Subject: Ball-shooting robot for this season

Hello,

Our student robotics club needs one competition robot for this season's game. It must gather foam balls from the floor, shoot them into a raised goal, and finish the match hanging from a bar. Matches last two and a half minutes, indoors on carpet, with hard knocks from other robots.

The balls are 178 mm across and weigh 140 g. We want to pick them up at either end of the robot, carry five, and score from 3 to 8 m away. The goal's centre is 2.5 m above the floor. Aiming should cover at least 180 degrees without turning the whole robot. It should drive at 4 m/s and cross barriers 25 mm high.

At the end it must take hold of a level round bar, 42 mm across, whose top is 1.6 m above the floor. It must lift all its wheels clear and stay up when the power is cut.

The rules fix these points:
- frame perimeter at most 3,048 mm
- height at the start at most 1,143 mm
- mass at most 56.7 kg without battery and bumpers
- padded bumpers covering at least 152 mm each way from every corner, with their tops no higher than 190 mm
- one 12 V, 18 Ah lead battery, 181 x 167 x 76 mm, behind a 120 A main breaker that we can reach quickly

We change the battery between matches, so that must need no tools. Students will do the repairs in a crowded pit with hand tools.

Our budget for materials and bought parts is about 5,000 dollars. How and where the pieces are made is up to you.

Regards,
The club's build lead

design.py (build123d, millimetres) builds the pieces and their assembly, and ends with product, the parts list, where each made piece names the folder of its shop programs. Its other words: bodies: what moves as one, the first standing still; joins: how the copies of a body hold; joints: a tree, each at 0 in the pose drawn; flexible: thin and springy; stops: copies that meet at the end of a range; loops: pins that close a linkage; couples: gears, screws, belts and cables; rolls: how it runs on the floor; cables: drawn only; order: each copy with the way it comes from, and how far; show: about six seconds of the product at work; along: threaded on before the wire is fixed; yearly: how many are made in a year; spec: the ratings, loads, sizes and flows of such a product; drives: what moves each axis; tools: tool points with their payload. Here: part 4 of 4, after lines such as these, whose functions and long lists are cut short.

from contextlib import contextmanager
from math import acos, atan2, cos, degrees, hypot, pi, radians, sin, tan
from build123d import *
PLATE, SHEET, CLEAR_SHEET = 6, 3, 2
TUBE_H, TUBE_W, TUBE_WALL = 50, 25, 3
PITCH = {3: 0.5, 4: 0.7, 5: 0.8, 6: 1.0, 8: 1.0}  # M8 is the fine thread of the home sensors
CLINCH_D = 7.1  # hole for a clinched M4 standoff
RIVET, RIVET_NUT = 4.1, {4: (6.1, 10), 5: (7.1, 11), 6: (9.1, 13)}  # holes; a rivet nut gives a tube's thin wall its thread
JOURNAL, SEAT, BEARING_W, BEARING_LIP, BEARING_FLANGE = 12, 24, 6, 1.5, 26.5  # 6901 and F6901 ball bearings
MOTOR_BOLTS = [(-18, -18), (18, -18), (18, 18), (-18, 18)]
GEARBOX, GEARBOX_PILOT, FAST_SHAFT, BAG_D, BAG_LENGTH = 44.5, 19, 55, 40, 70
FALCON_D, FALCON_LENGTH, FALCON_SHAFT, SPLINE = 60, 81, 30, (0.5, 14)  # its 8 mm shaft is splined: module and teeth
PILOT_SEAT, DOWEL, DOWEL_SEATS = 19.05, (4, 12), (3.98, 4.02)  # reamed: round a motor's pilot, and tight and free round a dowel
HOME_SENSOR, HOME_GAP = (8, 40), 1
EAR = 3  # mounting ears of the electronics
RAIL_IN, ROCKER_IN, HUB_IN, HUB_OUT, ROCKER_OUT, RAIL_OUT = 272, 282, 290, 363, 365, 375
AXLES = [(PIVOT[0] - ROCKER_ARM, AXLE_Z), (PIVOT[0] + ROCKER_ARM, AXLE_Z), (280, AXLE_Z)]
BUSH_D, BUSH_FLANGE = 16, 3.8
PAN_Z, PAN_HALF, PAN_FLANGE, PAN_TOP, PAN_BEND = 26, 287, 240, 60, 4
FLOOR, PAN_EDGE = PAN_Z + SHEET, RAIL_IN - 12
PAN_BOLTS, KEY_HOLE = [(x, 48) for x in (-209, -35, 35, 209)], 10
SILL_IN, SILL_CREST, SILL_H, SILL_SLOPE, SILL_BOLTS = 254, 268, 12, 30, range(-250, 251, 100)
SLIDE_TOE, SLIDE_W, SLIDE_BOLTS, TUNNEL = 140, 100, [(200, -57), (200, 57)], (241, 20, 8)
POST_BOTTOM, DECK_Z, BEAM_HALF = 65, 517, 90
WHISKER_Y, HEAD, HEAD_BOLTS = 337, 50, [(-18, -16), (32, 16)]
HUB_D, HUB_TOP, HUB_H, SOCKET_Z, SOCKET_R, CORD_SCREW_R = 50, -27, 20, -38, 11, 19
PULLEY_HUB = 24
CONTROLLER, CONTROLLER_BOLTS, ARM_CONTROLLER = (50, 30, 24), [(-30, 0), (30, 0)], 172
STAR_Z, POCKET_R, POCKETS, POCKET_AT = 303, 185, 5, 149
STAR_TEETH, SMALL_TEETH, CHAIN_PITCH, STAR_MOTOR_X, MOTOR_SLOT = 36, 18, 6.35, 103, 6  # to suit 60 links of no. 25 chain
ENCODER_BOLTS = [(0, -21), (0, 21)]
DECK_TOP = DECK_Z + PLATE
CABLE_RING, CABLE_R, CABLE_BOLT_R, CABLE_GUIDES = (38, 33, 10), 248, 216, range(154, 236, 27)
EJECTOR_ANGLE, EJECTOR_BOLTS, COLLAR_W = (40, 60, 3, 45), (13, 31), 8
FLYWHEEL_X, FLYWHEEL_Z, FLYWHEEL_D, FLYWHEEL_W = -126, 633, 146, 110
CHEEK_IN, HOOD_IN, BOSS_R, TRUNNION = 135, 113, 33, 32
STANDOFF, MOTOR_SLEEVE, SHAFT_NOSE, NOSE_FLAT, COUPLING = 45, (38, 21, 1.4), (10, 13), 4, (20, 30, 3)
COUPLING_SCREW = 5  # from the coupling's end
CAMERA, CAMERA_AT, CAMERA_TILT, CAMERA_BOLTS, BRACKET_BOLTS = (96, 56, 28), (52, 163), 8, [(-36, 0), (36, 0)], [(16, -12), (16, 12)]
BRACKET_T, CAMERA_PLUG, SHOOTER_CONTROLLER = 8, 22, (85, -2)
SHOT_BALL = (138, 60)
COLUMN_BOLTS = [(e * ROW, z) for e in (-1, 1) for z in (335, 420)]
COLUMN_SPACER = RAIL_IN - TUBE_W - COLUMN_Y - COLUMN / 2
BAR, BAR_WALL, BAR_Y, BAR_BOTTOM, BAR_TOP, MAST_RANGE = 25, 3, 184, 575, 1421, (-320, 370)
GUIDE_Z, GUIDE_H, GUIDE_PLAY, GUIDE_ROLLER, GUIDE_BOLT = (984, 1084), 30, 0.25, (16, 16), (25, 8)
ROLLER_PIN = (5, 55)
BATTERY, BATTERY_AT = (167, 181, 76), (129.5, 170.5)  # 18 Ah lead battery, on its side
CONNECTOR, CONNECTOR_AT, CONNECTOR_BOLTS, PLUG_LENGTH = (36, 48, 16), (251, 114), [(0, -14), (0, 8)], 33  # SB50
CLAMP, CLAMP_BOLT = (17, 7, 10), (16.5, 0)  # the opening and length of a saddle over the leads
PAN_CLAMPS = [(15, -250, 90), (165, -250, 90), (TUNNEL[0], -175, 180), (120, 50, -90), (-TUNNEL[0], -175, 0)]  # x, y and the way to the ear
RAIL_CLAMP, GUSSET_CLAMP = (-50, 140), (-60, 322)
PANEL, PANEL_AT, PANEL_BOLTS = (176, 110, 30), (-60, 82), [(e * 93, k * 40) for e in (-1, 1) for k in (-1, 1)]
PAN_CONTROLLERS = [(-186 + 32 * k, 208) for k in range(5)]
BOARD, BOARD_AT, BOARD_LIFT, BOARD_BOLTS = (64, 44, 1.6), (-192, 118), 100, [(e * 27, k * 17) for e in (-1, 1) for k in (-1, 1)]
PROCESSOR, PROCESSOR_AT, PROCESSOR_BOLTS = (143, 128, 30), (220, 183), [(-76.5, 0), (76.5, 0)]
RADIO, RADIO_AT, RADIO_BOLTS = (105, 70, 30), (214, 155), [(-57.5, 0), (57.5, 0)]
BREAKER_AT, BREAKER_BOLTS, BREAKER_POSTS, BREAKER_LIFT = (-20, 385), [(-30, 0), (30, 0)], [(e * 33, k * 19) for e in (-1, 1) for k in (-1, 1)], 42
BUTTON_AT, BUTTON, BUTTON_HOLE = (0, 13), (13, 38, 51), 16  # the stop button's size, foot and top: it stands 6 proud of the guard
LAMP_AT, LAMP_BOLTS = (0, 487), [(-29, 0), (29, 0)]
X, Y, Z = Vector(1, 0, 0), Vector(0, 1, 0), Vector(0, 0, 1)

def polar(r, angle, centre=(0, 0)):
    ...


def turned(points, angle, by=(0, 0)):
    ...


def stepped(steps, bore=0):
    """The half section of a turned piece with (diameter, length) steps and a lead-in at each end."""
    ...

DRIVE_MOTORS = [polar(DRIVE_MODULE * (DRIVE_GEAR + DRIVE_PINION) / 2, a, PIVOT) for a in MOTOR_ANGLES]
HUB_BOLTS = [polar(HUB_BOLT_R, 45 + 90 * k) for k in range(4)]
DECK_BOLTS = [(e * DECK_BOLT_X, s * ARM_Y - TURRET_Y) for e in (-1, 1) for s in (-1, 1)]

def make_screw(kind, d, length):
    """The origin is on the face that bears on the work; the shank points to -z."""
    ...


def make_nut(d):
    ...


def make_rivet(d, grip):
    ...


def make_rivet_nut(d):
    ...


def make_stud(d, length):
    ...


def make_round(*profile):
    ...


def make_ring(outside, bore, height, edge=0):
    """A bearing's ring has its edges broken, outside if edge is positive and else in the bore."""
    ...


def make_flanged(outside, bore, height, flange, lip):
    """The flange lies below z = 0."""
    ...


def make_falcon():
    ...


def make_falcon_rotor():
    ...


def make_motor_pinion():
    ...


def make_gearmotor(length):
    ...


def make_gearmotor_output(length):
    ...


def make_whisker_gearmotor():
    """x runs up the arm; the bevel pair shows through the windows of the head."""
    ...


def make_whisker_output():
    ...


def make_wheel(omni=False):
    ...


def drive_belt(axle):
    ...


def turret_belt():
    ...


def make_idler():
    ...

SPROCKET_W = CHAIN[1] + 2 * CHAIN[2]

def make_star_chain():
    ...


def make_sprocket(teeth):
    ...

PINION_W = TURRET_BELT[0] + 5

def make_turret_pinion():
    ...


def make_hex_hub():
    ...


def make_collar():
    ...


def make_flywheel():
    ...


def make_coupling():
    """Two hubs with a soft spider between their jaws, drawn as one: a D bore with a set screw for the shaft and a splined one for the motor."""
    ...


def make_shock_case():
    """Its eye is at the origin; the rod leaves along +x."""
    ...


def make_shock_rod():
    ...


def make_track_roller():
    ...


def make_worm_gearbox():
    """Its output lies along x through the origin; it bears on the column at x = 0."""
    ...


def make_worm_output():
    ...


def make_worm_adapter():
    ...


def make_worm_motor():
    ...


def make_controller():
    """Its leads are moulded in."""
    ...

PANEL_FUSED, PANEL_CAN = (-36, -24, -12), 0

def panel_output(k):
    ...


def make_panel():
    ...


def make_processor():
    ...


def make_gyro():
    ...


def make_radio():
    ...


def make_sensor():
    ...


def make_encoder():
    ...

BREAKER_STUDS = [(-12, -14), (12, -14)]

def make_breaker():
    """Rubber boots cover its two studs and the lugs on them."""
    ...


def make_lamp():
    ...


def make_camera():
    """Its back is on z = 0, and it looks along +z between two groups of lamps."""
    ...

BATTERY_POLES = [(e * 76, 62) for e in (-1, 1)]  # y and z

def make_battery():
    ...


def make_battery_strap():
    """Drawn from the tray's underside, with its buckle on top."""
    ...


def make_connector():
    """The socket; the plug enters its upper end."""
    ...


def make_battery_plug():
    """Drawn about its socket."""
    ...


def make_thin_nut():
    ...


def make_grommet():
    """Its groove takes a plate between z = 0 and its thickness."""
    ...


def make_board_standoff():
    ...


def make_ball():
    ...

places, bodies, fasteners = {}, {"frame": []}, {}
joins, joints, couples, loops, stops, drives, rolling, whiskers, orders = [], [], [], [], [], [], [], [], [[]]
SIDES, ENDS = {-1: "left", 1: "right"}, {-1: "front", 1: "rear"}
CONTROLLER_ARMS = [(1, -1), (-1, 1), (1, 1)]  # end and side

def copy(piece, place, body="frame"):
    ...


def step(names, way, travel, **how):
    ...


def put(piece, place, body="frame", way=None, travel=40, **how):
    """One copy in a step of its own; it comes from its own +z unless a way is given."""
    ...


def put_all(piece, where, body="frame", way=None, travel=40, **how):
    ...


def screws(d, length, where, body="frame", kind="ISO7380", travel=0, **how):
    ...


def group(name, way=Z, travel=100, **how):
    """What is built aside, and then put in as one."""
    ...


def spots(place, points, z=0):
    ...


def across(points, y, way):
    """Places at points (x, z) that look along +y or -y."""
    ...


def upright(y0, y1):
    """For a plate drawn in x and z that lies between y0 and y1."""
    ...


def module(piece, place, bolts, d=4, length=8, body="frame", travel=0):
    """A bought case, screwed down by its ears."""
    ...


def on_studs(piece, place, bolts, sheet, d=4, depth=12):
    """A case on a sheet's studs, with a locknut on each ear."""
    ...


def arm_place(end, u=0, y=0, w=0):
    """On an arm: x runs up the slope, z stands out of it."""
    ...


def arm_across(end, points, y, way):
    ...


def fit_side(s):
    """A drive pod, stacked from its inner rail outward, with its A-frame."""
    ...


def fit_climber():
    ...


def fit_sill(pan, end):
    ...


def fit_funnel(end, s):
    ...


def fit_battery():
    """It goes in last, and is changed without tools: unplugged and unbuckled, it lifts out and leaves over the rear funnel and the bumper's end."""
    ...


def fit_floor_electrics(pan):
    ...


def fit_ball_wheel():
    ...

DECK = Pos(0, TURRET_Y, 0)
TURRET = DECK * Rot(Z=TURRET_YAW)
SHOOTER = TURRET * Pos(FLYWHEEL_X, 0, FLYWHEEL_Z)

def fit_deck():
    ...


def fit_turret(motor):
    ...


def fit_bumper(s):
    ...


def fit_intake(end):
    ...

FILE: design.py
def fit_robot():
    pan = put("Belly pan", Pos(Z=PAN_Z))
    for end in ENDS:
        fit_sill(pan, end)
    for point in PAN_CONTROLLERS:
        on_studs("Motor controller", Pos(*point, FLOOR) * Rot(Z=90), CONTROLLER_BOLTS, pan)
    for x, y, turn in PAN_CLAMPS:
        on_studs("Cable clamp", Pos(x, y, FLOOR) * Rot(Z=turn), [CLAMP_BOLT], pan)
    with group("right side", Y, 60):
        fit_side(1)
    screws(5, 10, across(PAN_BOLTS, RAIL_IN - SHEET, -1))
    put("Column spacer", upright(RAIL_IN - TUBE_W - COLUMN_SPACER, RAIL_IN - TUBE_W))
    with group("climber", -Y, 100):
        fit_climber()
    screws(6, 60, across(COLUMN_BOLTS, RAIL_IN + PLATE, 1))
    fit_floor_electrics(pan)
    star_shaft = fit_ball_wheel()
    with group("left side", -Y, 60):
        joins.append([fit_side(-1), star_shaft, "glue"])
    screws(5, 10, across(PAN_BOLTS, SHEET - RAIL_IN, 1))
    module("Cable clamp", across([RAIL_CLAMP], -RAIL_IN, 1)[0], [CLAMP_BOLT], travel=60)
    for end in ENDS:
        for s in SIDES:
            fit_funnel(end, s)
    gusset = across([(0, 0)], -RAIL_IN - PLATE, -1)[0]
    module("Cable clamp", gusset * Pos(*GUSSET_CLAMP) * Rot(Z=90), [CLAMP_BOLT])
    module("Wheel encoder", gusset * Pos(0, STAR_Z) * Rot(Z=90), turned(ENCODER_BOLTS, 90), 3)
    module("Signal lamp", gusset * Pos(*LAMP_AT), LAMP_BOLTS)
    breaker = gusset * Pos(*BREAKER_AT)
    step([copy("Main breaker", breaker), copy("Stop button", breaker * Pos(*BUTTON_AT))], -Y, 40)
    screws(4, 8, spots(breaker, BREAKER_BOLTS, EAR))
    put_all("Guard post", spots(breaker, BREAKER_POSTS))
    put("Breaker guard", breaker * Pos(Z=BREAKER_LIFT))
    screws(4, 50, spots(breaker, BREAKER_POSTS, BREAKER_LIFT + SHEET), kind="ISO4762")
    for end, s in CONTROLLER_ARMS:
        module("Motor controller", arm_across(end, [(ARM_CONTROLLER, 0)], s * RAIL_IN, s)[0], CONTROLLER_BOLTS, length=12)
    with group("deck", path=[[0, 0, 220], [0, -450, 0]]):
        turret_motor = fit_deck()
    screws(5, 16, spots(DECK, DECK_BOLTS, DECK_TOP))
    fit_turret(turret_motor)
    for s in SIDES:
        fit_bumper(s)
    for end in ENDS:
        fit_intake(end)
    fit_battery()
    launch = SHOOTER * upright(0, 0) * Rot(Z=SHOT_BALL[1]) * Pos(X=SHOT_BALL[0])
    put("Ball", launch, "shot", launch.y_axis.direction, 300)
    joints.append({"name": "shot", "type": "slide", "on": "turret", "moves": "shot", "at": list(launch.position), "axis": list(launch.y_axis.direction), "range": [0, 600], "loose": True})


fit_robot()

# ---- What each piece is
ALUMINIUM, BLACK, BARE = "aluminium 6061-T6", "black paint", "aluminium"
MADE = {
    (ALUMINIUM, BLACK): ["Inner rail", "Outer rail", "Rocker plate", "Arm", "Post", "Deck beam", "Gusset", "Deck", "Star mount", "Ejector bracket", "Bumper bracket", "Sill", "Cross beam",
                         "Guard angle", "Guard spacer", "Motor sleeve"],
    (ALUMINIUM, BARE): ["End block", "Hub spacer", "Hood rack", "Thin spacer", "Wide spacer", "Drive spacer", "Rocker spacer", "Short pin", "Long pin", "Guard post", "Idle plug",
                        "Funnel angle", "Star tie", "Ring spacer", "Turret table", "Shooter cheek", "Shooter angle", "Motor standoff", "Hood plate", "Hood lip", "Column", "Column spacer", "Mast bar"],
    (ALUMINIUM, "black anodised aluminium"): ["Race ring"],
    ("aluminium 7075-T6", BARE): ["Drive gear", "Star shaft", "Hook"],
    ("aluminium 5052-H32", BLACK): ["Belly pan", "Drive cover", "Tray"],
    ("aluminium 5052-H32", "#3c3c3e paint"): ["Intake cover"],
    ("steel C45", "steel"): ["Rocker axle", "Rail axle", "Flywheel shaft", "Stop pin", "Hood pinion", "Mast rack", "Mast pinion", "Mast rest"],
    ("PA12", "black plastic"): ["Drive pulley", "Wheel pulley", "Head spacer", "Whisker hub", "Battery tray", "Ball slide", "Ejector wheel", "Cable clamp"],
    ("PA12", "#dcdad4 plastic"): ["Roller bracket", "Trunnion", "Hood shell", "Ball ramp", "Camera bracket", "Mast guide", "Cable guide"],
    ("acetal (POM)", "#8a8c8e plastic"): ["Star plate"],
    ("acetal (POM)", "#b4b2b0 plastic"): ["Breaker guard"],
    ("acetal (POM)", "black plastic"): ["Turret pulley"],
    ("PC", "clear"): ["Whisker guard", "Funnel wall", "Short funnel wall", "Roller tube"],
    ("PC", "#242426 plastic"): ["Floor lip"],
    ("plywood", "plywood"): ["Side board", "End board"],
    ("foam", "#d04030 plastic"): ["Side foam", "End foam", "Corner foam"],
    ("fabric", "#1c2c8c plastic"): ["Side cloth", "End cloth"],
    ("FR4", "green plastic"): ["Sensor board"],
}


def male(d, start, end):
    return [{"male": True, "d": d, "pitch": PITCH[d], "from": [0, 0, start], "to": [0, 0, end]}]


def female(d, points, depth, way=-Z):
    return [{"male": False, "d": d, "pitch": PITCH[d], "from": list(Vector(p)), "to": list(Vector(p) + way * depth)} for p in points]


def radial(*heights):
    return female(4, [(PULLEY_HUB / 2, 0, z) for z in heights], 5.5, -X)


def bought(name, finish, grams, material="steel", **more):
    return {"bought": name, "finish": finish, "grams": grams, "material": material, **more}


FACE_THREADS = female(5, MOTOR_BOLTS, 10)
FALCON = "Falcon 500 brushless motor 12 V 400 W with controller and encoder"
FAST = "planetary gear motor 10:1 with absolute encoder, BAG motor 12 V 150 W"
SLOW = "planetary gear motor 50:1 with absolute encoder, BAG motor 12 V 150 W"
ANGLED = "right-angle planetary gear motor 25:1, BAG motor 12 V 150 W"
WORM = "self-locking worm gearbox 40:1 with Falcon 500 motor 12 V 400 W"
SHOCK = "oil shock absorber with inner spring, 115 mm"
BREAKER = "main switch and circuit breaker 12 V 120 A"
SB50 = "SB50 battery connector, 120 A"
BOUGHT = {
    "Falcon motor": (make_falcon, bought(FALCON, "black plastic", 470, threads=FACE_THREADS)),
    "Falcon rotor": (make_falcon_rotor, bought(FALCON, "steel", 28)),
    "Motor pinion": (make_motor_pinion, bought("hardened steel pinion 14 teeth module 1.25, splined bore", "steel", 18)),
    "Fast gearmotor": (lambda: make_gearmotor(50), bought(FAST, "black paint", 540, threads=FACE_THREADS)),
    "Fast gearmotor output": (lambda: make_gearmotor_output(FAST_SHAFT), bought(FAST, "steel", 70, threads=female(5, [(0, 0, FAST_SHAFT)], 12))),
    "Slow gearmotor": (lambda: make_gearmotor(70), bought(SLOW, "black paint", 660, threads=FACE_THREADS)),
    "Slow gearmotor output": (lambda: make_gearmotor_output(38), bought(SLOW, "steel", 55)),
    "Hood gearmotor": (lambda: make_gearmotor(70), bought(SLOW + ", short shaft", "black paint", 660, threads=FACE_THREADS)),
    "Hood gearmotor output": (lambda: make_gearmotor_output(CHEEK_IN - HOOD_IN - 0.5), bought(SLOW + ", short shaft", "steel", 40)),
    "Whisker gearmotor": (make_whisker_gearmotor, bought(ANGLED, "black paint", 780, threads=[t for s in SIDES for t in female(5, [(u, s * HEAD / 2, w) for u, w in HEAD_BOLTS], 7, -s * Y)])),
    "Whisker gearmotor output": (make_whisker_output, bought(ANGLED, "steel", 95, threads=female(5, [(0, 0, HUB_TOP - HUB_H + 4)], 12, Z))),
    "Worm gearbox": (make_worm_gearbox, bought(WORM, "aluminium", 620, "aluminium")),
    "Worm output": (make_worm_output, bought(WORM, "steel", 130)),
    "Worm adapter": (make_worm_adapter, bought(WORM, "#161c34 paint", 110, "aluminium")),
    "Worm motor": (make_worm_motor, bought(WORM, "black plastic", 500)),
    "Bearing outer ring": (lambda: make_ring(SEAT - 0.02, 15.9, BEARING_W, 0.3), {"bought": "BEARING 6901"}),  # an H7 seat's play is drawn on the ring
    "Bearing inner ring": (lambda: make_ring(15.8, JOURNAL, BEARING_W, -0.3), {"bought": "BEARING 6901"}),
    "Flanged bearing outer ring": (lambda: make_flanged(SEAT - 0.02, 15.9, BEARING_W - BEARING_LIP, BEARING_FLANGE, BEARING_LIP), bought("flanged ball bearing F6901ZZ", "steel", 8)),
    "Flanged bearing inner ring": (lambda: make_ring(15.8, JOURNAL, BEARING_W, -0.3), bought("flanged ball bearing F6901ZZ", "steel", 4)),
    "Bush": (lambda: make_flanged(BUSH_D + 0.04, JOURNAL + 0.05, PLATE - 0.1, 22, BUSH_FLANGE), bought("flanged sintered bronze bush 12 x 16", "bronze", 10, "bronze")),
    "Track roller": (make_track_roller, bought("grooved track roller 6 x 32 x 14, with an eccentric bush that sets its play", "steel", 45)),
    "Guide roller": (lambda: make_ring(GUIDE_ROLLER[0], 5.05, GUIDE_ROLLER[1]), bought("needle track roller 5 x 16 x 16", "steel", 21)),
    "Roller pin": (lambda: make_round(*stepped([ROLLER_PIN])), {"bought": "ISO2338 5x55"}),
    "Dowel": (lambda: make_round(*stepped([DOWEL])), {"bought": "ISO2338 4x12"}),
    "Wheel": (make_wheel, bought("4 inch wheel with rubber tread and bearing bore", "dark grey rubber", 170, "PP")),
    "Omni wheel": (lambda: make_wheel(True), bought("4 inch omni wheel with rubber rollers and bearing bore", "dark grey rubber", 190, "PP")),
    "Rocker belt": (lambda: drive_belt(AXLES[1]), bought("toothed belt HTD 455-5M-15", "black rubber", 27, "rubber")),
    "Rear belt": (lambda: drive_belt(AXLES[2]), bought("toothed belt HTD 990-5M-15", "black rubber", 57, "rubber")),
    "Turret belt": (turret_belt, bought("toothed belt 16 T10 1400", "black rubber", 105, "rubber")),
    "Belt idler": (make_idler, bought("plain belt idler 40 x 19 on ball bearings, with a 6 mm bore and a foot", "black plastic", 55, "PA6")),
    "Star chain": (make_star_chain, bought("roller chain ANSI 25, 60 links with a master link", "blackened steel", 52)),
    "Small sprocket": (lambda: make_sprocket(SMALL_TEETH), bought("sprocket ANSI 25, 18 teeth, 1/2 inch hex bore", "aluminium", 19, "aluminium", threads=radial(SPROCKET_W + 4))),
    "Star sprocket": (lambda: make_sprocket(STAR_TEETH), bought("sprocket ANSI 25, 36 teeth, 1/2 inch hex bore", "aluminium", 66, "aluminium", threads=radial(SPROCKET_W + 4))),
    "Turret pinion": (make_turret_pinion, bought("pulley T10 18 teeth, 1/2 inch hex bore", "black paint", 125, "aluminium", threads=radial(PINION_W + 4))),
    "Hex hub": (make_hex_hub, bought("wheel hub, 1/2 inch hex bore", "aluminium", 44, "aluminium", threads=radial(10) + female(4, [(x, y, 6) for x, y in HUB_BOLTS], 6))),
    "Flywheel": (make_flywheel, bought("shooter wheel 146 x 110, rubber on an aluminium core, 1/2 inch hex bore", "#4a4840 paint", 1500, "aluminium",
                                       threads=radial(-FLYWHEEL_W / 2 - 9, FLYWHEEL_W / 2 + 9))),
    "Coupling": (make_coupling, bought("flexible jaw coupling 20 x 30, 5 N m, 10 mm D bore and 14-tooth splined bore", "aluminium", 20, "aluminium",
                                       threads=female(4, [(COUPLING[0] / 2, 0, COUPLING_SCREW)], COUPLING[0] / 2 - NOSE_FLAT, -X))),
    "Front shock case": (make_shock_case, bought(SHOCK, "#55524e paint", 32, "aluminium")),
    "Front shock rod": (make_shock_rod, bought(SHOCK, "blackened steel", 12)),
    "Middle shock case": (make_shock_case, bought(SHOCK + ", soft", "#c8641e paint", 32, "aluminium")),
    "Middle shock rod": (make_shock_rod, bought(SHOCK + ", soft", "blackened steel", 12)),
    **{f"Nut M{d}": (lambda d=d: make_nut(d), {"bought": f"ISO10511 M{d}"}) for d in (3, 4, 6)},
    "Thin nut M8": (make_thin_nut, {"bought": "ISO4035 M8x1"}),
    "Clinch standoff": (lambda: make_ring(CLINCH_D, 4, SHEET + SILL_H), {"bought": "STANDOFF M4x15"}),
    **{f"Rivet nut M{d}": (lambda d=d: make_rivet_nut(d), bought(f"thin head rivet nut M{d}", "zinc steel", d * d / 12, threads=female(d, [(0, 0, -SHEET)], RIVET_NUT[d][1] - SHEET))) for d in RIVET_NUT},
    **{f"Stud M{d}": (lambda d=d, length=length: make_stud(d, length), {"bought": f"STUD M{d}x{length}"}) for d, length in ((3, 10), (4, 12))},
    "Rivet": (lambda: make_rivet(4, PLATE + TUBE_WALL), {"bought": "RIVET 4x9", "finish": "aluminium"}),
    "Collar": (make_collar, bought("set screw collar, 1/2 inch hex bore", "aluminium", 7, "aluminium", threads=radial(COLLAR_W / 2))),
    "Battery connector": (make_connector, bought(SB50 + ", the robot's half", "#c0281e plastic", 30, "PC")),
    "Battery plug": (make_battery_plug, bought(SB50 + ", the battery's half", "#c0281e plastic", 30, "PC")),
    "Battery strap": (make_battery_strap, bought("25 mm webbing strap with cam buckle", "black plastic", 45, "fabric")),
    "Grommet": (make_grommet, bought("rubber grommet 11 x 19 for 6 mm plate", "black rubber", 2, "rubber")),
    "Magnet": (lambda: make_round((0, 0), (6, 0), (6, 3), (0, 3)), {"bought": "MAGNET 6x3"}),
    "Board standoff": (make_board_standoff, bought("nylon standoff M3 x 100", "white plastic", 6, "PA6", threads=female(3, [(0, 0, BOARD_LIFT)], 8) + female(3, [(0, 0, 0)], 9, Z))),
    "Battery": (make_battery, bought("sealed lead battery 12 V 18 Ah, lugs under rubber boots", "dark grey plastic", 5800, "ABS")),
    "Main breaker": (make_breaker, bought(BREAKER, "black plastic", 110, "ABS")),
    "Stop button": (lambda: make_round((0, BUTTON[1]), (BUTTON[0], BUTTON[1]), (BUTTON[0], BUTTON[2] - 1), (BUTTON[0] - 2, BUTTON[2]), (0, BUTTON[2])), bought(BREAKER, "#c0281e plastic", 2, "ABS")),
    "Home sensor": (lambda: make_round(*stepped([HOME_SENSOR])), bought("inductive proximity sensor M8 x 1, 5 V, range 3 mm", "steel", 12, "brass", threads=male(HOME_SENSOR[0], 0, HOME_SENSOR[1]))),
    "Distribution panel": (make_panel, bought("power distribution panel 12 V with 8 breakers of 40 A, 8 of 30 A and 3 outputs fused at 10 A", "black plastic", 720, "ABS")),
    "Motor controller": (make_controller, bought("Talon SRX motor controller 12 V 60 A", "#2c2c2e paint", 100, "aluminium")),
    "Regulator": (make_controller, bought("voltage regulator module 12 V and 5 V, 2 A", "black plastic", 50, "ABS")),
    "Processor": (make_processor, bought("roboRIO robot controller 12 V 5 W", "#77797c plastic", 330, "ABS")),
    "Gyro": (make_gyro, bought("navX gyro module 5 V", "black plastic", 30, "ABS")),
    "Radio": (make_radio, bought("wireless bridge 12 V 6 W", "white plastic", 160, "ABS")),
    "Ball sensor": (make_sensor, bought("photoelectric sensor 5 V", "black plastic", 15, "ABS")),
    "Wheel encoder": (make_encoder, bought("magnetic absolute encoder 5 V, 4096 counts", "black plastic", 12, "ABS")),
    "Signal lamp": (make_lamp, bought("orange LED signal lamp 12 V 0.7 W", "#ff7018 plastic", 70, "PC")),
    "Camera": (make_camera, bought("Limelight aiming camera 12 V 6 W", "#262628 plastic", 110, "ABS", threads=female(4, CAMERA_BOLTS, 8, Z))),
    "Ball": (make_ball, bought("foam game ball 178", "#f0dc14 plastic", 140, "foam", prop=True)),
    **{name: (lambda size=size: make_screw(*size[:3]), {"bought": size[3]}) for name, size in fasteners.items()},
}
BOUGHT["Flange screw M6x12"][1].update(bought("flanged button head screw M6 x 12", "blackened steel", 4, threads=male(6, 0, -12)))
BOUGHT["Tapping screw 6.3x16"][1].update(finish="blackened steel")
INTAKES = [name for name in bodies if name.endswith("whiskers")]


def folder(piece):
    return piece.lower().replace(" ", "_")


def copies_of(piece):
    shape = BOUGHT[piece][0]() if piece in BOUGHT else globals()["make_" + folder(piece)]()
    return [place * shape for place in places[piece]]


# ---- Wiring: a tree of ways that starts above the distribution panel
lanes, saddles, cables = {}, {}, []
RED, DARK, YELLOW, GREEN = (f"{colour} plastic" for colour in ("#d8401c", "black", "yellow", "green"))
HEAVY, POWER, LIGHT = ([(d, RED), (d, DARK)] for d in (4, 3, 2))
CAN, SIGNAL, ETHERNET, BATTERY_CABLE = [(1.6, YELLOW), (1.6, GREEN)], [(2.5, DARK)], [(4, DARK)], 7


def way(*points, on="frame", place=Location()):
    return [(on, tuple((place * Pos(p)).position)) for p in points]


def terminal(piece, k, point, out, on="frame", run=16):
    """The straight run into a terminal of that copy, given in the piece's own coordinates."""
    return way(Vector(point) + out * run, point, on=on, place=places[piece][k])


def saddle(place, *along):
    """Points on the place's y axis where cores lie side by side, under a clamp or in a tunnel."""
    route = way(*[(0, y, 0) for y in along], place=place)
    saddles.update({node: place * Pos(Y=y) for node, y in zip(route, along)})
    return route


def clamp(k, sense=1):
    return saddle(places["Cable clamp"][k], -8 * sense, 8 * sense)


def channel(end, *along):
    """On the pan, behind a sill."""
    return saddle(Pos(end * TUNNEL[0], 0, FLOOR), *along)


def plugged(start, end, on="frame", place=Location()):
    route = way(start, end, on=on, place=place)
    heading = list((Vector(route[1][1]) - Vector(route[0][1])).normalized())
    cables.append({"d": 11, "finish": RED, "through": [[on, list(point), heading] for _, point in route]})
    return route


def lay(cores, route):
    """At each point of the route, a core takes the next free lane of the bundle."""
    points = [Vector(point) for _, point in route]
    runs = [(Vector(b) - Vector(a)).normalized() * (1 if one == other else 0.01) for (one, a), (other, b) in zip(route, route[1:])]  # it enters a joint's loop straight
    headings = [runs[0], runs[0], *[(a + b).normalized() for a, b in zip(runs[1:-2], runs[2:-1])], runs[-1], runs[-1]]
    for d, finish in cores:
        through = []
        for node, point, heading in zip(route, points, headings):
            taken = lanes.setdefault(node, [])
            if node in saddles:
                row, beside = divmod(sum(taken), CLAMP[0] - 1)
                spot, along = (saddles[node] * Pos(beside + (d - CLAMP[0] + 1) / 2, 0, 4 * row + d / 2)).position, saddles[node].y_axis.direction
                heading = along if along.dot(heading) > 0 else -along
            else:
                section = Plane(point, z_dir=heading if heading.dot(X + Y / 2 + Z) > 0 else -heading)
                spot = section.from_local_coords(polar(0.56 * (sum(other * other for other in taken) + d * d / 2) ** 0.5, 137.5 * len(taken)))
            through.append([node[0], [round(v, 1) for v in spot], [round(v, 3) for v in heading]])
            taken.append(d)
        cables.append({"d": d, "finish": finish, "through": through})


def wire(cores, *ends):
    """From each terminal to the next, by way of the fork that they share."""
    for start, end in zip(ends, ends[1:]):
        fork = next(k for k, (a, b) in enumerate(zip(start, end)) if a != b)
        lay(cores, start[:fork - 1:-1] + end[fork - 1:])


def on_side(end, s, *points):
    """Points given along an arm, out from the centre plane and above the arm's centre line."""
    return way(*[arm_place(end, u, s * y, w).position for u, y, w in points])


def rim(*angles, r=CABLE_R, z=DECK_Z + PLATE / 2):
    return way(*[(*polar(r, angle), z) for angle in angles], place=DECK)


def on_turret(*points, on="turret"):
    return way(*points, on=on, place=TURRET)


def slot(k):
    """One of the panel's sixteen outputs; the first eight have 40 A breakers."""
    x, y = panel_output(k)
    return hub + way((PANEL_AT[0] + 0.8 * x, PANEL_AT[1] + 8 + 0.6 * y, 112)) + terminal("Distribution panel", 0, (x, y, PANEL[2]), Z, run=22)


def panel_end(y):
    return hub + way((-135, PANEL_AT[1] + y + 6, 105), (-176, PANEL_AT[1] + y, 75)) + terminal("Distribution panel", 0, (-PANEL[0] / 2, y, 18), -X)


def controller(k, end, on="frame"):
    return terminal("Motor controller", k, (end * CONTROLLER[0] / 2, 0, 14), end * X, on, 13)


def motor_leads(piece, k, length, on="frame"):
    return terminal(piece, k, (13.5, 0, 2 - length - BAG_LENGTH), -Z, on)


def whisker_leads(k):
    return terminal("Whisker gearmotor", k, (95 + BAG_LENGTH, 0, 13.5), X)


def port(x, y):
    return top + way((-85, 172, 492), (-125, PROCESSOR_AT[1] + y, 510)) + terminal("Processor", 0, (x, y, PROCESSOR[2]), Z, run=32 - x / 8)


def plug(x, y):
    return hub + way((-130, 115, 178)) + terminal("Sensor board", 0, (x, y, BOARD[2]), Z, run=22)


def home_lead(k, on="frame"):
    return terminal("Home sensor", k, (0, 0, HOME_SENSOR[1]), Z, on, 12)


hub = way((-55, 100, 150))
riser = hub + way((-32, 86, 230), (-30, 85, 320), (-30, 88, 405))  # between the four whiskers' sweeps, which no lead crosses elsewhere but behind a guard's flange
top = riser + way((-60, 145, 452))
rear = riser + way((-5, 108, 440), (45, 125, 448))
rear_right = rear + way((100, 200, 478), (120, 262, 470), (124, 295, 440))
front_right = top + way((-96, 215, 490), (-112, 264, 478), (-122, 295, 440))
rim_front = top + way((-92, 142, 492)) + rim(132)
rim_left = rim_front + rim(*CABLE_GUIDES[:3])
rim_end = rim_left + rim(CABLE_GUIDES[3])
gusset = rim_end + way((-112, -304, 497), (-92, -294, 458))
gusset_middle = gusset + way((-50, -294, 438))
left_drive = hub + way((-140, 82, 115), (-184, 74, 80), (-186, 42, 42), (-222, 28, 35)) + channel(-1, 0, -35, -145) + clamp(4, -1) + channel(-1, -222) + way((-218, -238, 37), (-190, -236, 62))
column_foot = top + way((-80, 190, 495), (-78, 202, 535), (-54, 203, 600), (-50, 203, 770))
slack = rim_end + rim(248, 262, r=262, z=522) + rim(267, r=252, z=540) + rim(262, 255, r=240, z=558)  # free from the last guide on, it follows the whole sweep
arrival = slack + on_turret((*polar(234, 156), 556), (*polar(234, 148), 557), (-170, 160, 564))
table = arrival + on_turret((-154, 172, 590), (-172, 140, 604))
table_left = table + on_turret((-192, 74, 580), (-205, 0, 577), (-200, -70, 574)) + plugged((-165, -138, 582), (-135, -161, 588), "turret", TURRET)

right_falcons = [hub + way((x + 20, 150, 190)) + terminal("Falcon motor", k, (0, 0, -FALCON_LENGTH), -Z) for k, (x, _) in enumerate(DRIVE_MOTORS)]
left_falcons = [left_drive + way((x - 6, -214, 116)) + terminal("Falcon motor", k, (0, -24.5, -70), -Y) for k, (x, _) in enumerate(DRIVE_MOTORS, 2)]
flywheel_falcon = arrival + on_turret((-142, 212, 562)) + terminal("Falcon motor", 4, (0, -24.5, -70), -Y, "turret")
mast_falcon = column_foot + terminal("Worm motor", 0, (12, -12, -FALCON_LENGTH), -Z)
pan_in = [hub + way((-95, 148, 105), (x + 6, 154, 64)) + controller(k, -1) for k, (x, _) in enumerate(PAN_CONTROLLERS)]
pan_out = [hub + way((-72, 185, 108), (x + 4, 238, 82), (x, 259, 62)) + controller(k, 1) for k, (x, _) in enumerate(PAN_CONTROLLERS)]
arm_in = [gusset_middle + plugged((-25, -296, 432), (25, -296, 432)) + way((110, -294, 420)) + on_side(1, -1, (242, 292, 8)) + controller(5, 1),
          front_right + on_side(-1, 1, (242, 292, 8)) + controller(6, 1),
          rear_right + on_side(1, 1, (242, 292, 8)) + controller(7, 1)]
hood_in = table_left + on_turret((-98, -164, 620)) + controller(8, -1, "turret")
hood_out = table_left + on_turret((-60, -178, 600), (0, -170, 604), (14, -158, 622)) + controller(8, 1, "turret")
hood_motor = table[:-1] + on_turret((-124, 178, 594), (-90, 168, 606), (-62, 156, 645), (-62, 148, 672))  # behind the hood's axis, so that opening slackens it
hood_motor += on_turret((-84, 130, 722), (-60, 130, 762), (10, 136, 798), (31, 128, 808), (33, 100, 809), on="hood") + motor_leads("Hood gearmotor", 0, 70, "hood")
camera = table_left + on_turret((-108, -160, 640)) + on_turret((-106, -154, 700), on="hood") + terminal("Camera", 0, (-24, -CAMERA[1] / 2 - CAMERA_PLUG, 15), -Y, "hood", 8)
turret_motor = rear + way((120, 108, 410), (170, 92, 362)) + motor_leads("Slow gearmotor", 1, 70)
regulator = rear + way((95, 200, 462)) + terminal("Regulator", 0, (CONTROLLER[0] / 2, 0, 14), X)
radio = [rear + way((88, 150 - y, 460)) + terminal("Radio", 0, (RADIO[0] / 2, y, 16), X) for y in (-15, 10)]
ejectors = [rim_end + way((-128, -296, 486)) + plugged((-140, -276, 462), (-176, -242, 462)) + way((-192, -220, 474)) + motor_leads("Fast gearmotor", 0, 50),
            rim_front + way((-198, 52, 492)) + motor_leads("Fast gearmotor", 1, 50)]

# Rails: the battery gives 12 V, 120 A through its plug and the main breaker, whose button is the stop switch and cuts every drive.
# The panel gives 12 V, 40 A to each of the six Falcon motors (drives, flywheel, mast), which have their own controller and encoder, and to
# each ejector's own controller; and 12 V, 30 A to seven controllers: four for the whiskers, and one each for ball wheel, turret and hood.
# Its three 10 A fuses feed the processor, the camera and the regulator, which gives 12 V, 2 A to the radio. Ethernet links processor, radio and camera.
# The encoders of the ejectors, the turret and the hood go to their controllers. Turret, hood and mast each have a home sensor on their
# controller's 5 V limit input, and find their zero on it at power-up. A CAN pair chains all drives and ends on the sensor board.
# The processor gives 12 V to the lamp, and 5 V, 0.5 A to the ball wheel's encoder and to the sensor board with its two ball sensors.
crossing = channel(1, -35, -145) + clamp(2) + channel(1, -215) + way((222, -245, 34)) + clamp(1) + clamp(0) + way((-32, -250, 46), (-50, -262, 90)) + clamp(5, -1)
crossing += way((-52, -260, 215), (-76, -258, 268), (-96, -272, 302), (-86, -283, 320)) + clamp(6, -1)  # on the floor and the rail, under the whiskers' plane
minus, plus = (terminal("Battery", 0, (BATTERY[0] / 2 + 14, y, z), X, run=14)[::-1] for y, z in BATTERY_POLES)
posts = [terminal("Main breaker", 0, (x, y - 14, 27), -Y, run=12) for x, y in BREAKER_STUDS]
mains = [terminal("Distribution panel", 0, (PANEL[0] / 2 - 8, y, PANEL[2]), Z, run=20) for y in (-18, 18)]
plug_poles = [terminal("Battery plug", 0, (x, CONNECTOR[1] / 2 + PLUG_LENGTH, 8), Y) for x in (-8, 8)]
poles = [terminal("Battery connector", 0, (x, -CONNECTOR[1] / 2, 8), -Y, run=12)[::-1] for x in (-8, 8)]
lay([(BATTERY_CABLE, RED)], plus + way((262, 228, 122), (250, 205, 175), (243, 236, 210)) + plug_poles[0])
lay([(BATTERY_CABLE, DARK)], minus + way((264, 122, 112), (264, 180, 180), (259, 232, 212)) + plug_poles[1])
lay([(BATTERY_CABLE, RED)], poles[0] + way((240, 246, 46)) + channel(1, 205, 75) + crossing + way((-36, -296, 327)) + posts[0])
lay([(BATTERY_CABLE, DARK)], poles[1] + way((250, 246, 52)) + channel(1, 205, 75) + way((234, 44, 34), (205, 34, 34)) + clamp(3, -1) + way((66, 54, 46), (32, 72, 92)) + mains[1])
lay([(BATTERY_CABLE, RED)], posts[1][::-1] + way((-26, -298, 323)) + crossing[::-1] + way((228, 12, 34), (195, 30, 34)) + clamp(3, -1) + way((66, 42, 46), (36, 46, 92)) + mains[0])
for k, end in enumerate([*right_falcons, *left_falcons, flywheel_falcon, mast_falcon, *pan_in[1:3]]):
    wire(HEAVY, slot(k), end)
for k, end in enumerate([pan_in[0], *pan_in[3:], *arm_in, hood_in], 8):
    wire(POWER, slot(k), end)
for k, (end, s, motor) in enumerate(((1, -1, 2), (-1, 1, 1), (1, 1, 3)), 5):
    lay(POWER, controller(k, -1)[::-1] + on_side(end, s, (122, 294, 20), (147, 304, 40), (190, 316, 40), (198, 334, 22)) + whisker_leads(motor))
wire(POWER, pan_out[0], gusset + on_side(-1, -1, (267, 286, 16), (228, 288, 14), (205, 318, 14)) + whisker_leads(0))
for out, motor in zip(pan_out[1:3], ejectors):
    wire(HEAVY + SIGNAL, out, motor)
lay(POWER, controller(3, 1)[::-1] + way((-84, 258, 66), (-50, 240, 140), (0, 238, 195), (48, 242, 228), (66, 275, 252), (92, 312, 262), (114, 324, 288)) + motor_leads("Slow gearmotor", 0, 70))
wire(POWER + SIGNAL, pan_out[4], turret_motor)
wire(POWER + SIGNAL, hood_out, hood_motor)
wire(SIGNAL, mast_falcon, hub + way((-84, 160, 238)) + home_lead(0))
wire(SIGNAL, pan_out[4], rear + way((72, 98, 452)) + home_lead(1))
wire(SIGNAL, hood_out, hood_out[:-4] + on_turret((-38, -190, 632)) + home_lead(2, "turret"))
for y, end in zip(PANEL_FUSED, (port(55, -30), regulator, camera)):
    wire(LIGHT, panel_end(y), end)
lay(LIGHT, terminal("Regulator", 0, (-CONTROLLER[0] / 2, 0, 14), -X)[::-1] + on_side(1, 1, (144, 195, 56)) + terminal("Radio", 0, (-RADIO[0] / 2, -10, 16), -X, run=14))
wire(ETHERNET, port(55, 0), radio[0])
wire(ETHERNET, radio[1], camera)
wire(CAN, port(55, 30), *arm_in, mast_falcon, flywheel_falcon, hood_in, *right_falcons, *left_falcons, *pan_in, panel_end(PANEL_CAN), plug(23, 2))
wire(LIGHT, port(-62, -15), gusset_middle + way((-20, -290, 446)) + terminal("Signal lamp", 0, (0, -22, 12), -Y, run=10))
wire(SIGNAL, port(-30, 38), gusset + way((-72, -290, 400), (-56, -298, 335), (-42, -290, 303)) + terminal("Wheel encoder", 0, (0, 15, 7), Y, run=10))
wire(SIGNAL, port(-62, 15), plug(0, 14))
wire(SIGNAL, plug(-13, -14), hub + way((-122, 30, 112)) + terminal("Ball sensor", 0, (0, 0, 28), Z))
wire(SIGNAL, plug(12, -14), hub + way((20, 36, 125), (115, 20, 95)) + terminal("Ball sensor", 1, (0, 0, 28), Z))


if __name__ == "__main__":
    assembly = Compound(children=[
        *copies_of("Belly pan"),  # Belly pan
        *copies_of("Sill"),  # Sill
        *copies_of("Floor lip"),  # Floor lip
        *copies_of("Ball slide"),  # Ball slide
        *copies_of("Cable clamp"),  # Cable clamp
        *copies_of("Inner rail"),  # Inner rail
        *copies_of("Rail axle"),  # Rail axle
        *copies_of("End block"),  # End block
        *copies_of("Rocker plate"),  # Rocker plate
        *copies_of("Rocker axle"),  # Rocker axle
        *copies_of("Thin spacer"),  # Thin spacer
        *copies_of("Rocker spacer"),  # Rocker spacer
        *copies_of("Hub spacer"),  # Hub spacer
        *copies_of("Drive gear"),  # Drive gear
        *copies_of("Drive pulley"),  # Drive pulley
        *copies_of("Drive spacer"),  # Drive spacer
        *copies_of("Wheel pulley"),  # Wheel pulley
        *copies_of("Post"),  # Post
        *copies_of("Gusset"),  # Gusset
        *copies_of("Arm"),  # Arm
        *copies_of("Deck beam"),  # Deck beam
        *copies_of("Short pin"),  # Short pin
        *copies_of("Long pin"),  # Long pin
        *copies_of("Wide spacer"),  # Wide spacer
        *copies_of("Outer rail"),  # Outer rail
        *copies_of("Drive cover"),  # Drive cover
        *copies_of("Guard spacer"),  # Guard spacer
        *copies_of("Whisker guard"),  # Whisker guard
        *copies_of("Guard angle"),  # Guard angle
        *copies_of("Column spacer"),  # Column spacer
        *copies_of("Column"),  # Column
        *copies_of("Mast rest"),  # Mast rest
        *copies_of("Mast bar"),  # Mast bar
        *copies_of("Mast rack"),  # Mast rack
        *copies_of("Mast guide"),  # Mast guide
        *copies_of("Hook"),  # Hook
        *copies_of("Mast pinion"),  # Mast pinion
        *copies_of("Sensor board"),  # Sensor board
        *copies_of("Battery tray"),  # Battery tray
        *copies_of("Star mount"),  # Star mount
        *copies_of("Star plate"),  # Star plate
        *copies_of("Star tie"),  # Star tie
        *copies_of("Star shaft"),  # Star shaft
        *copies_of("Funnel angle"),  # Funnel angle
        *copies_of("Short funnel wall"),  # Short funnel wall
        *copies_of("Funnel wall"),  # Funnel wall
        *copies_of("Guard post"),  # Guard post
        *copies_of("Breaker guard"),  # Breaker guard
        *copies_of("Deck"),  # Deck
        *copies_of("Ejector bracket"),  # Ejector bracket
        *copies_of("Ejector wheel"),  # Ejector wheel
        *copies_of("Cable guide"),  # Cable guide
        *copies_of("Race ring"),  # Race ring
        *copies_of("Turret pulley"),  # Turret pulley
        *copies_of("Ring spacer"),  # Ring spacer
        *copies_of("Turret table"),  # Turret table
        *copies_of("Ball ramp"),  # Ball ramp
        *copies_of("Shooter cheek"),  # Shooter cheek
        *copies_of("Shooter angle"),  # Shooter angle
        *copies_of("Trunnion"),  # Trunnion
        *copies_of("Motor standoff"),  # Motor standoff
        *copies_of("Motor sleeve"),  # Motor sleeve
        *copies_of("Hood shell"),  # Hood shell
        *copies_of("Hood plate"),  # Hood plate
        *copies_of("Stop pin"),  # Stop pin
        *copies_of("Hood lip"),  # Hood lip
        *copies_of("Hood pinion"),  # Hood pinion
        *copies_of("Camera bracket"),  # Camera bracket
        *copies_of("Flywheel shaft"),  # Flywheel shaft
        *copies_of("Hood rack"),  # Hood rack
        *copies_of("Side board"),  # Side board
        *copies_of("End board"),  # End board
        *copies_of("Side foam"),  # Side foam
        *copies_of("Bumper bracket"),  # Bumper bracket
        *copies_of("End foam"),  # End foam
        *copies_of("Corner foam"),  # Corner foam
        *copies_of("Side cloth"),  # Side cloth
        *copies_of("End cloth"),  # End cloth
        *copies_of("Cross beam"),  # Cross beam
        *copies_of("Roller tube"),  # Roller tube
        *copies_of("Idle plug"),  # Idle plug
        *copies_of("Roller bracket"),  # Roller bracket
        *copies_of("Head spacer"),  # Head spacer
        *copies_of("Whisker hub"),  # Whisker hub
        *copies_of("Intake cover"),  # Intake cover
        *copies_of("Tray"),  # Tray
        *copies_of("Stud M4"),  # Stud M4
        *copies_of("Nut M4"),  # Nut M4
        *copies_of("Clinch standoff"),  # Clinch standoff
        *copies_of("Motor controller"),  # Motor controller
        *copies_of("Falcon motor"),  # Falcon motor
        *copies_of("Falcon rotor"),  # Falcon rotor
        *copies_of("Motor pinion"),  # Motor pinion
        *copies_of("Bush"),  # Bush
        *copies_of("Bearing outer ring"),  # Bearing outer ring
        *copies_of("Bearing inner ring"),  # Bearing inner ring
        *copies_of("Rear belt"),  # Rear belt

        *copies_of("Rocker belt"),  # Rocker belt
        *copies_of("Wheel"),  # Wheel
        *copies_of("Omni wheel"),  # Omni wheel
        *copies_of("Rivet"),  # Rivet
        *copies_of("Rivet nut M5"),  # Rivet nut M5
        *copies_of("Rivet nut M4"),  # Rivet nut M4
        *copies_of("Front shock case"),  # Front shock case
        *copies_of("Front shock rod"),  # Front shock rod
        *copies_of("Middle shock case"),  # Middle shock case
        *copies_of("Middle shock rod"),  # Middle shock rod
        *copies_of("Rivet nut M6"),  # Rivet nut M6
        *copies_of("Guide roller"),  # Guide roller
        *copies_of("Roller pin"),  # Roller pin
        *copies_of("Home sensor"),  # Home sensor
        *copies_of("Thin nut M8"),  # Thin nut M8
        *copies_of("Worm gearbox"),  # Worm gearbox
        *copies_of("Worm output"),  # Worm output
        *copies_of("Worm adapter"),  # Worm adapter
        *copies_of("Worm motor"),  # Worm motor
        *copies_of("Distribution panel"),  # Distribution panel
        *copies_of("Stud M3"),  # Stud M3
        *copies_of("Ball sensor"),  # Ball sensor
        *copies_of("Nut M3"),  # Nut M3
        *copies_of("Board standoff"),  # Board standoff
        *copies_of("Battery connector"),  # Battery connector
        *copies_of("Flanged bearing outer ring"),  # Flanged bearing outer ring
        *copies_of("Flanged bearing inner ring"),  # Flanged bearing inner ring
        *copies_of("Slow gearmotor"),  # Slow gearmotor
        *copies_of("Slow gearmotor output"),  # Slow gearmotor output
        *copies_of("Small sprocket"),  # Small sprocket
        *copies_of("Hex hub"),  # Hex hub
        *copies_of("Star sprocket"),  # Star sprocket
        *copies_of("Magnet"),  # Magnet
        *copies_of("Ball"),  # Ball
        *copies_of("Star chain"),  # Star chain
        *copies_of("Wheel encoder"),  # Wheel encoder
        *copies_of("Signal lamp"),  # Signal lamp
        *copies_of("Main breaker"),  # Main breaker
        *copies_of("Stop button"),  # Stop button
        *copies_of("Fast gearmotor"),  # Fast gearmotor
        *copies_of("Fast gearmotor output"),  # Fast gearmotor output
        *copies_of("Collar"),  # Collar
        *copies_of("Track roller"),  # Track roller
        *copies_of("Turret pinion"),  # Turret pinion
        *copies_of("Turret belt"),  # Turret belt
        *copies_of("Belt idler"),  # Belt idler
        *copies_of("Nut M6"),  # Nut M6
        *copies_of("Coupling"),  # Coupling
        *copies_of("Hood gearmotor"),  # Hood gearmotor
        *copies_of("Hood gearmotor output"),  # Hood gearmotor output
        *copies_of("Grommet"),  # Grommet
        *copies_of("Camera"),  # Camera
        *copies_of("Flywheel"),  # Flywheel
        *copies_of("Dowel"),  # Dowel
        *copies_of("Whisker gearmotor"),  # Whisker gearmotor
        *copies_of("Whisker gearmotor output"),  # Whisker gearmotor output
        *copies_of("Processor"),  # Processor
        *copies_of("Gyro"),  # Gyro
        *copies_of("Radio"),  # Radio
        *copies_of("Regulator"),  # Regulator
        *copies_of("Battery"),  # Battery
        *copies_of("Battery strap"),  # Battery strap
        *copies_of("Battery plug"),  # Battery plug
        *copies_of("Cap screw M4x50"),  # Cap screw M4x50
        *copies_of("Cap screw M5x6"),  # Cap screw M5x6
        *copies_of("Cap screw M5x60"),  # Cap screw M5x60
        *copies_of("Cap screw M5x70"),  # Cap screw M5x70
        *copies_of("Cap screw M6x12"),  # Cap screw M6x12
        *copies_of("Flange screw M6x12"),  # Flange screw M6x12
        *copies_of("Flat screw M4x12"),  # Flat screw M4x12
        *copies_of("Flat screw M4x14"),  # Flat screw M4x14
        *copies_of("Flat screw M4x20"),  # Flat screw M4x20
        *copies_of("Screw M3x8"),  # Screw M3x8
        *copies_of("Screw M4x12"),  # Screw M4x12
        *copies_of("Screw M4x14"),  # Screw M4x14
        *copies_of("Screw M4x20"),  # Screw M4x20
        *copies_of("Screw M4x25"),  # Screw M4x25
        *copies_of("Screw M4x35"),  # Screw M4x35
        *copies_of("Screw M4x6"),  # Screw M4x6
        *copies_of("Screw M4x8"),  # Screw M4x8
        *copies_of("Screw M5x10"),  # Screw M5x10
        *copies_of("Screw M5x12"),  # Screw M5x12
        *copies_of("Screw M5x14"),  # Screw M5x14
        *copies_of("Screw M5x16"),  # Screw M5x16
        *copies_of("Screw M5x35"),  # Screw M5x35
        *copies_of("Screw M5x40"),  # Screw M5x40
        *copies_of("Screw M6x16"),  # Screw M6x16
        *copies_of("Screw M6x20"),  # Screw M6x20
        *copies_of("Screw M6x45"),  # Screw M6x45
        *copies_of("Screw M6x60"),  # Screw M6x60
        *copies_of("Set screw M4x5"),  # Set screw M4x5
        *copies_of("Set screw M5x5"),  # Set screw M5x5
        *copies_of("Tapping screw 2.9x16"),  # Tapping screw 2.9x16
        *copies_of("Tapping screw 4.2x16"),  # Tapping screw 4.2x16
        *copies_of("Tapping screw 6.3x16"),  # Tapping screw 6.3x16
        *copies_of("Wood screw 4x16"),  # Wood screw 4x16
        *copies_of("Wood screw 4x40"),  # Wood screw 4x40
    ])

product = {
    "name": "Ball-shooting competition robot",
    "yearly": 1,
    "pieces": {**{piece: {"folder": folder(piece), "material": material, "finish": finish, **({"flexible": True} if piece == "Floor lip" else {})}
                  for (material, finish), names in MADE.items() for piece in names},
               **{piece: words for piece, (_, words) in BOUGHT.items()}},
    "bodies": bodies,
    "joins": joins,
    "joints": joints,
    "stops": stops,
    "loops": loops,
    "couples": couples,
    "drives": drives,
    "rolls": {"along": [1, 0, 0], "wheels": rolling, "driven_by": "left middle wheel"},
    "tools": [{"on": "Hook-1", "at": [116, BAR_Y, BAR_TOP + 22], "payload_kg": 67}, {"on": "Hood lip-1", "at": list(places["Hood lip"][0].position), "payload_kg": 0.14}],
    "cables": cables + whiskers,
    "order": orders[0],
    "show": [
        {"move": {"left drive": -560, "right drive": -560, "mast": MAST_RANGE[0], **{name: 720 for name in INTAKES}}, "seconds": 1.6},
        {"move": {"ball wheel": 13, "turret": 110, "hood": 30, "flywheel": 720}, "seconds": 1.3},
        {"move": {"ball wheel": 85, **{f"{end} roller": 400 for end in ENDS.values()}, "turret": 30, "hood": 10, "flywheel": 2160}, "seconds": 1.1},
        {"move": {"mast": MAST_RANGE[1], "left drive": 0, "right drive": 0, "flywheel": 3600}, "seconds": 1.4},
        {"move": {"left ejector": 360, "right ejector": 360, "shot": 600, "flywheel": 5040}, "seconds": 0.6, "steady": True},
    ],
    "spec": {"grams": 67000, "volts": 12, "loads": [{"on": "Hook-1", "newtons": 660, "way": [0, 0, 1], "at": [116, BAR_Y, BAR_TOP + 22]}]},
}
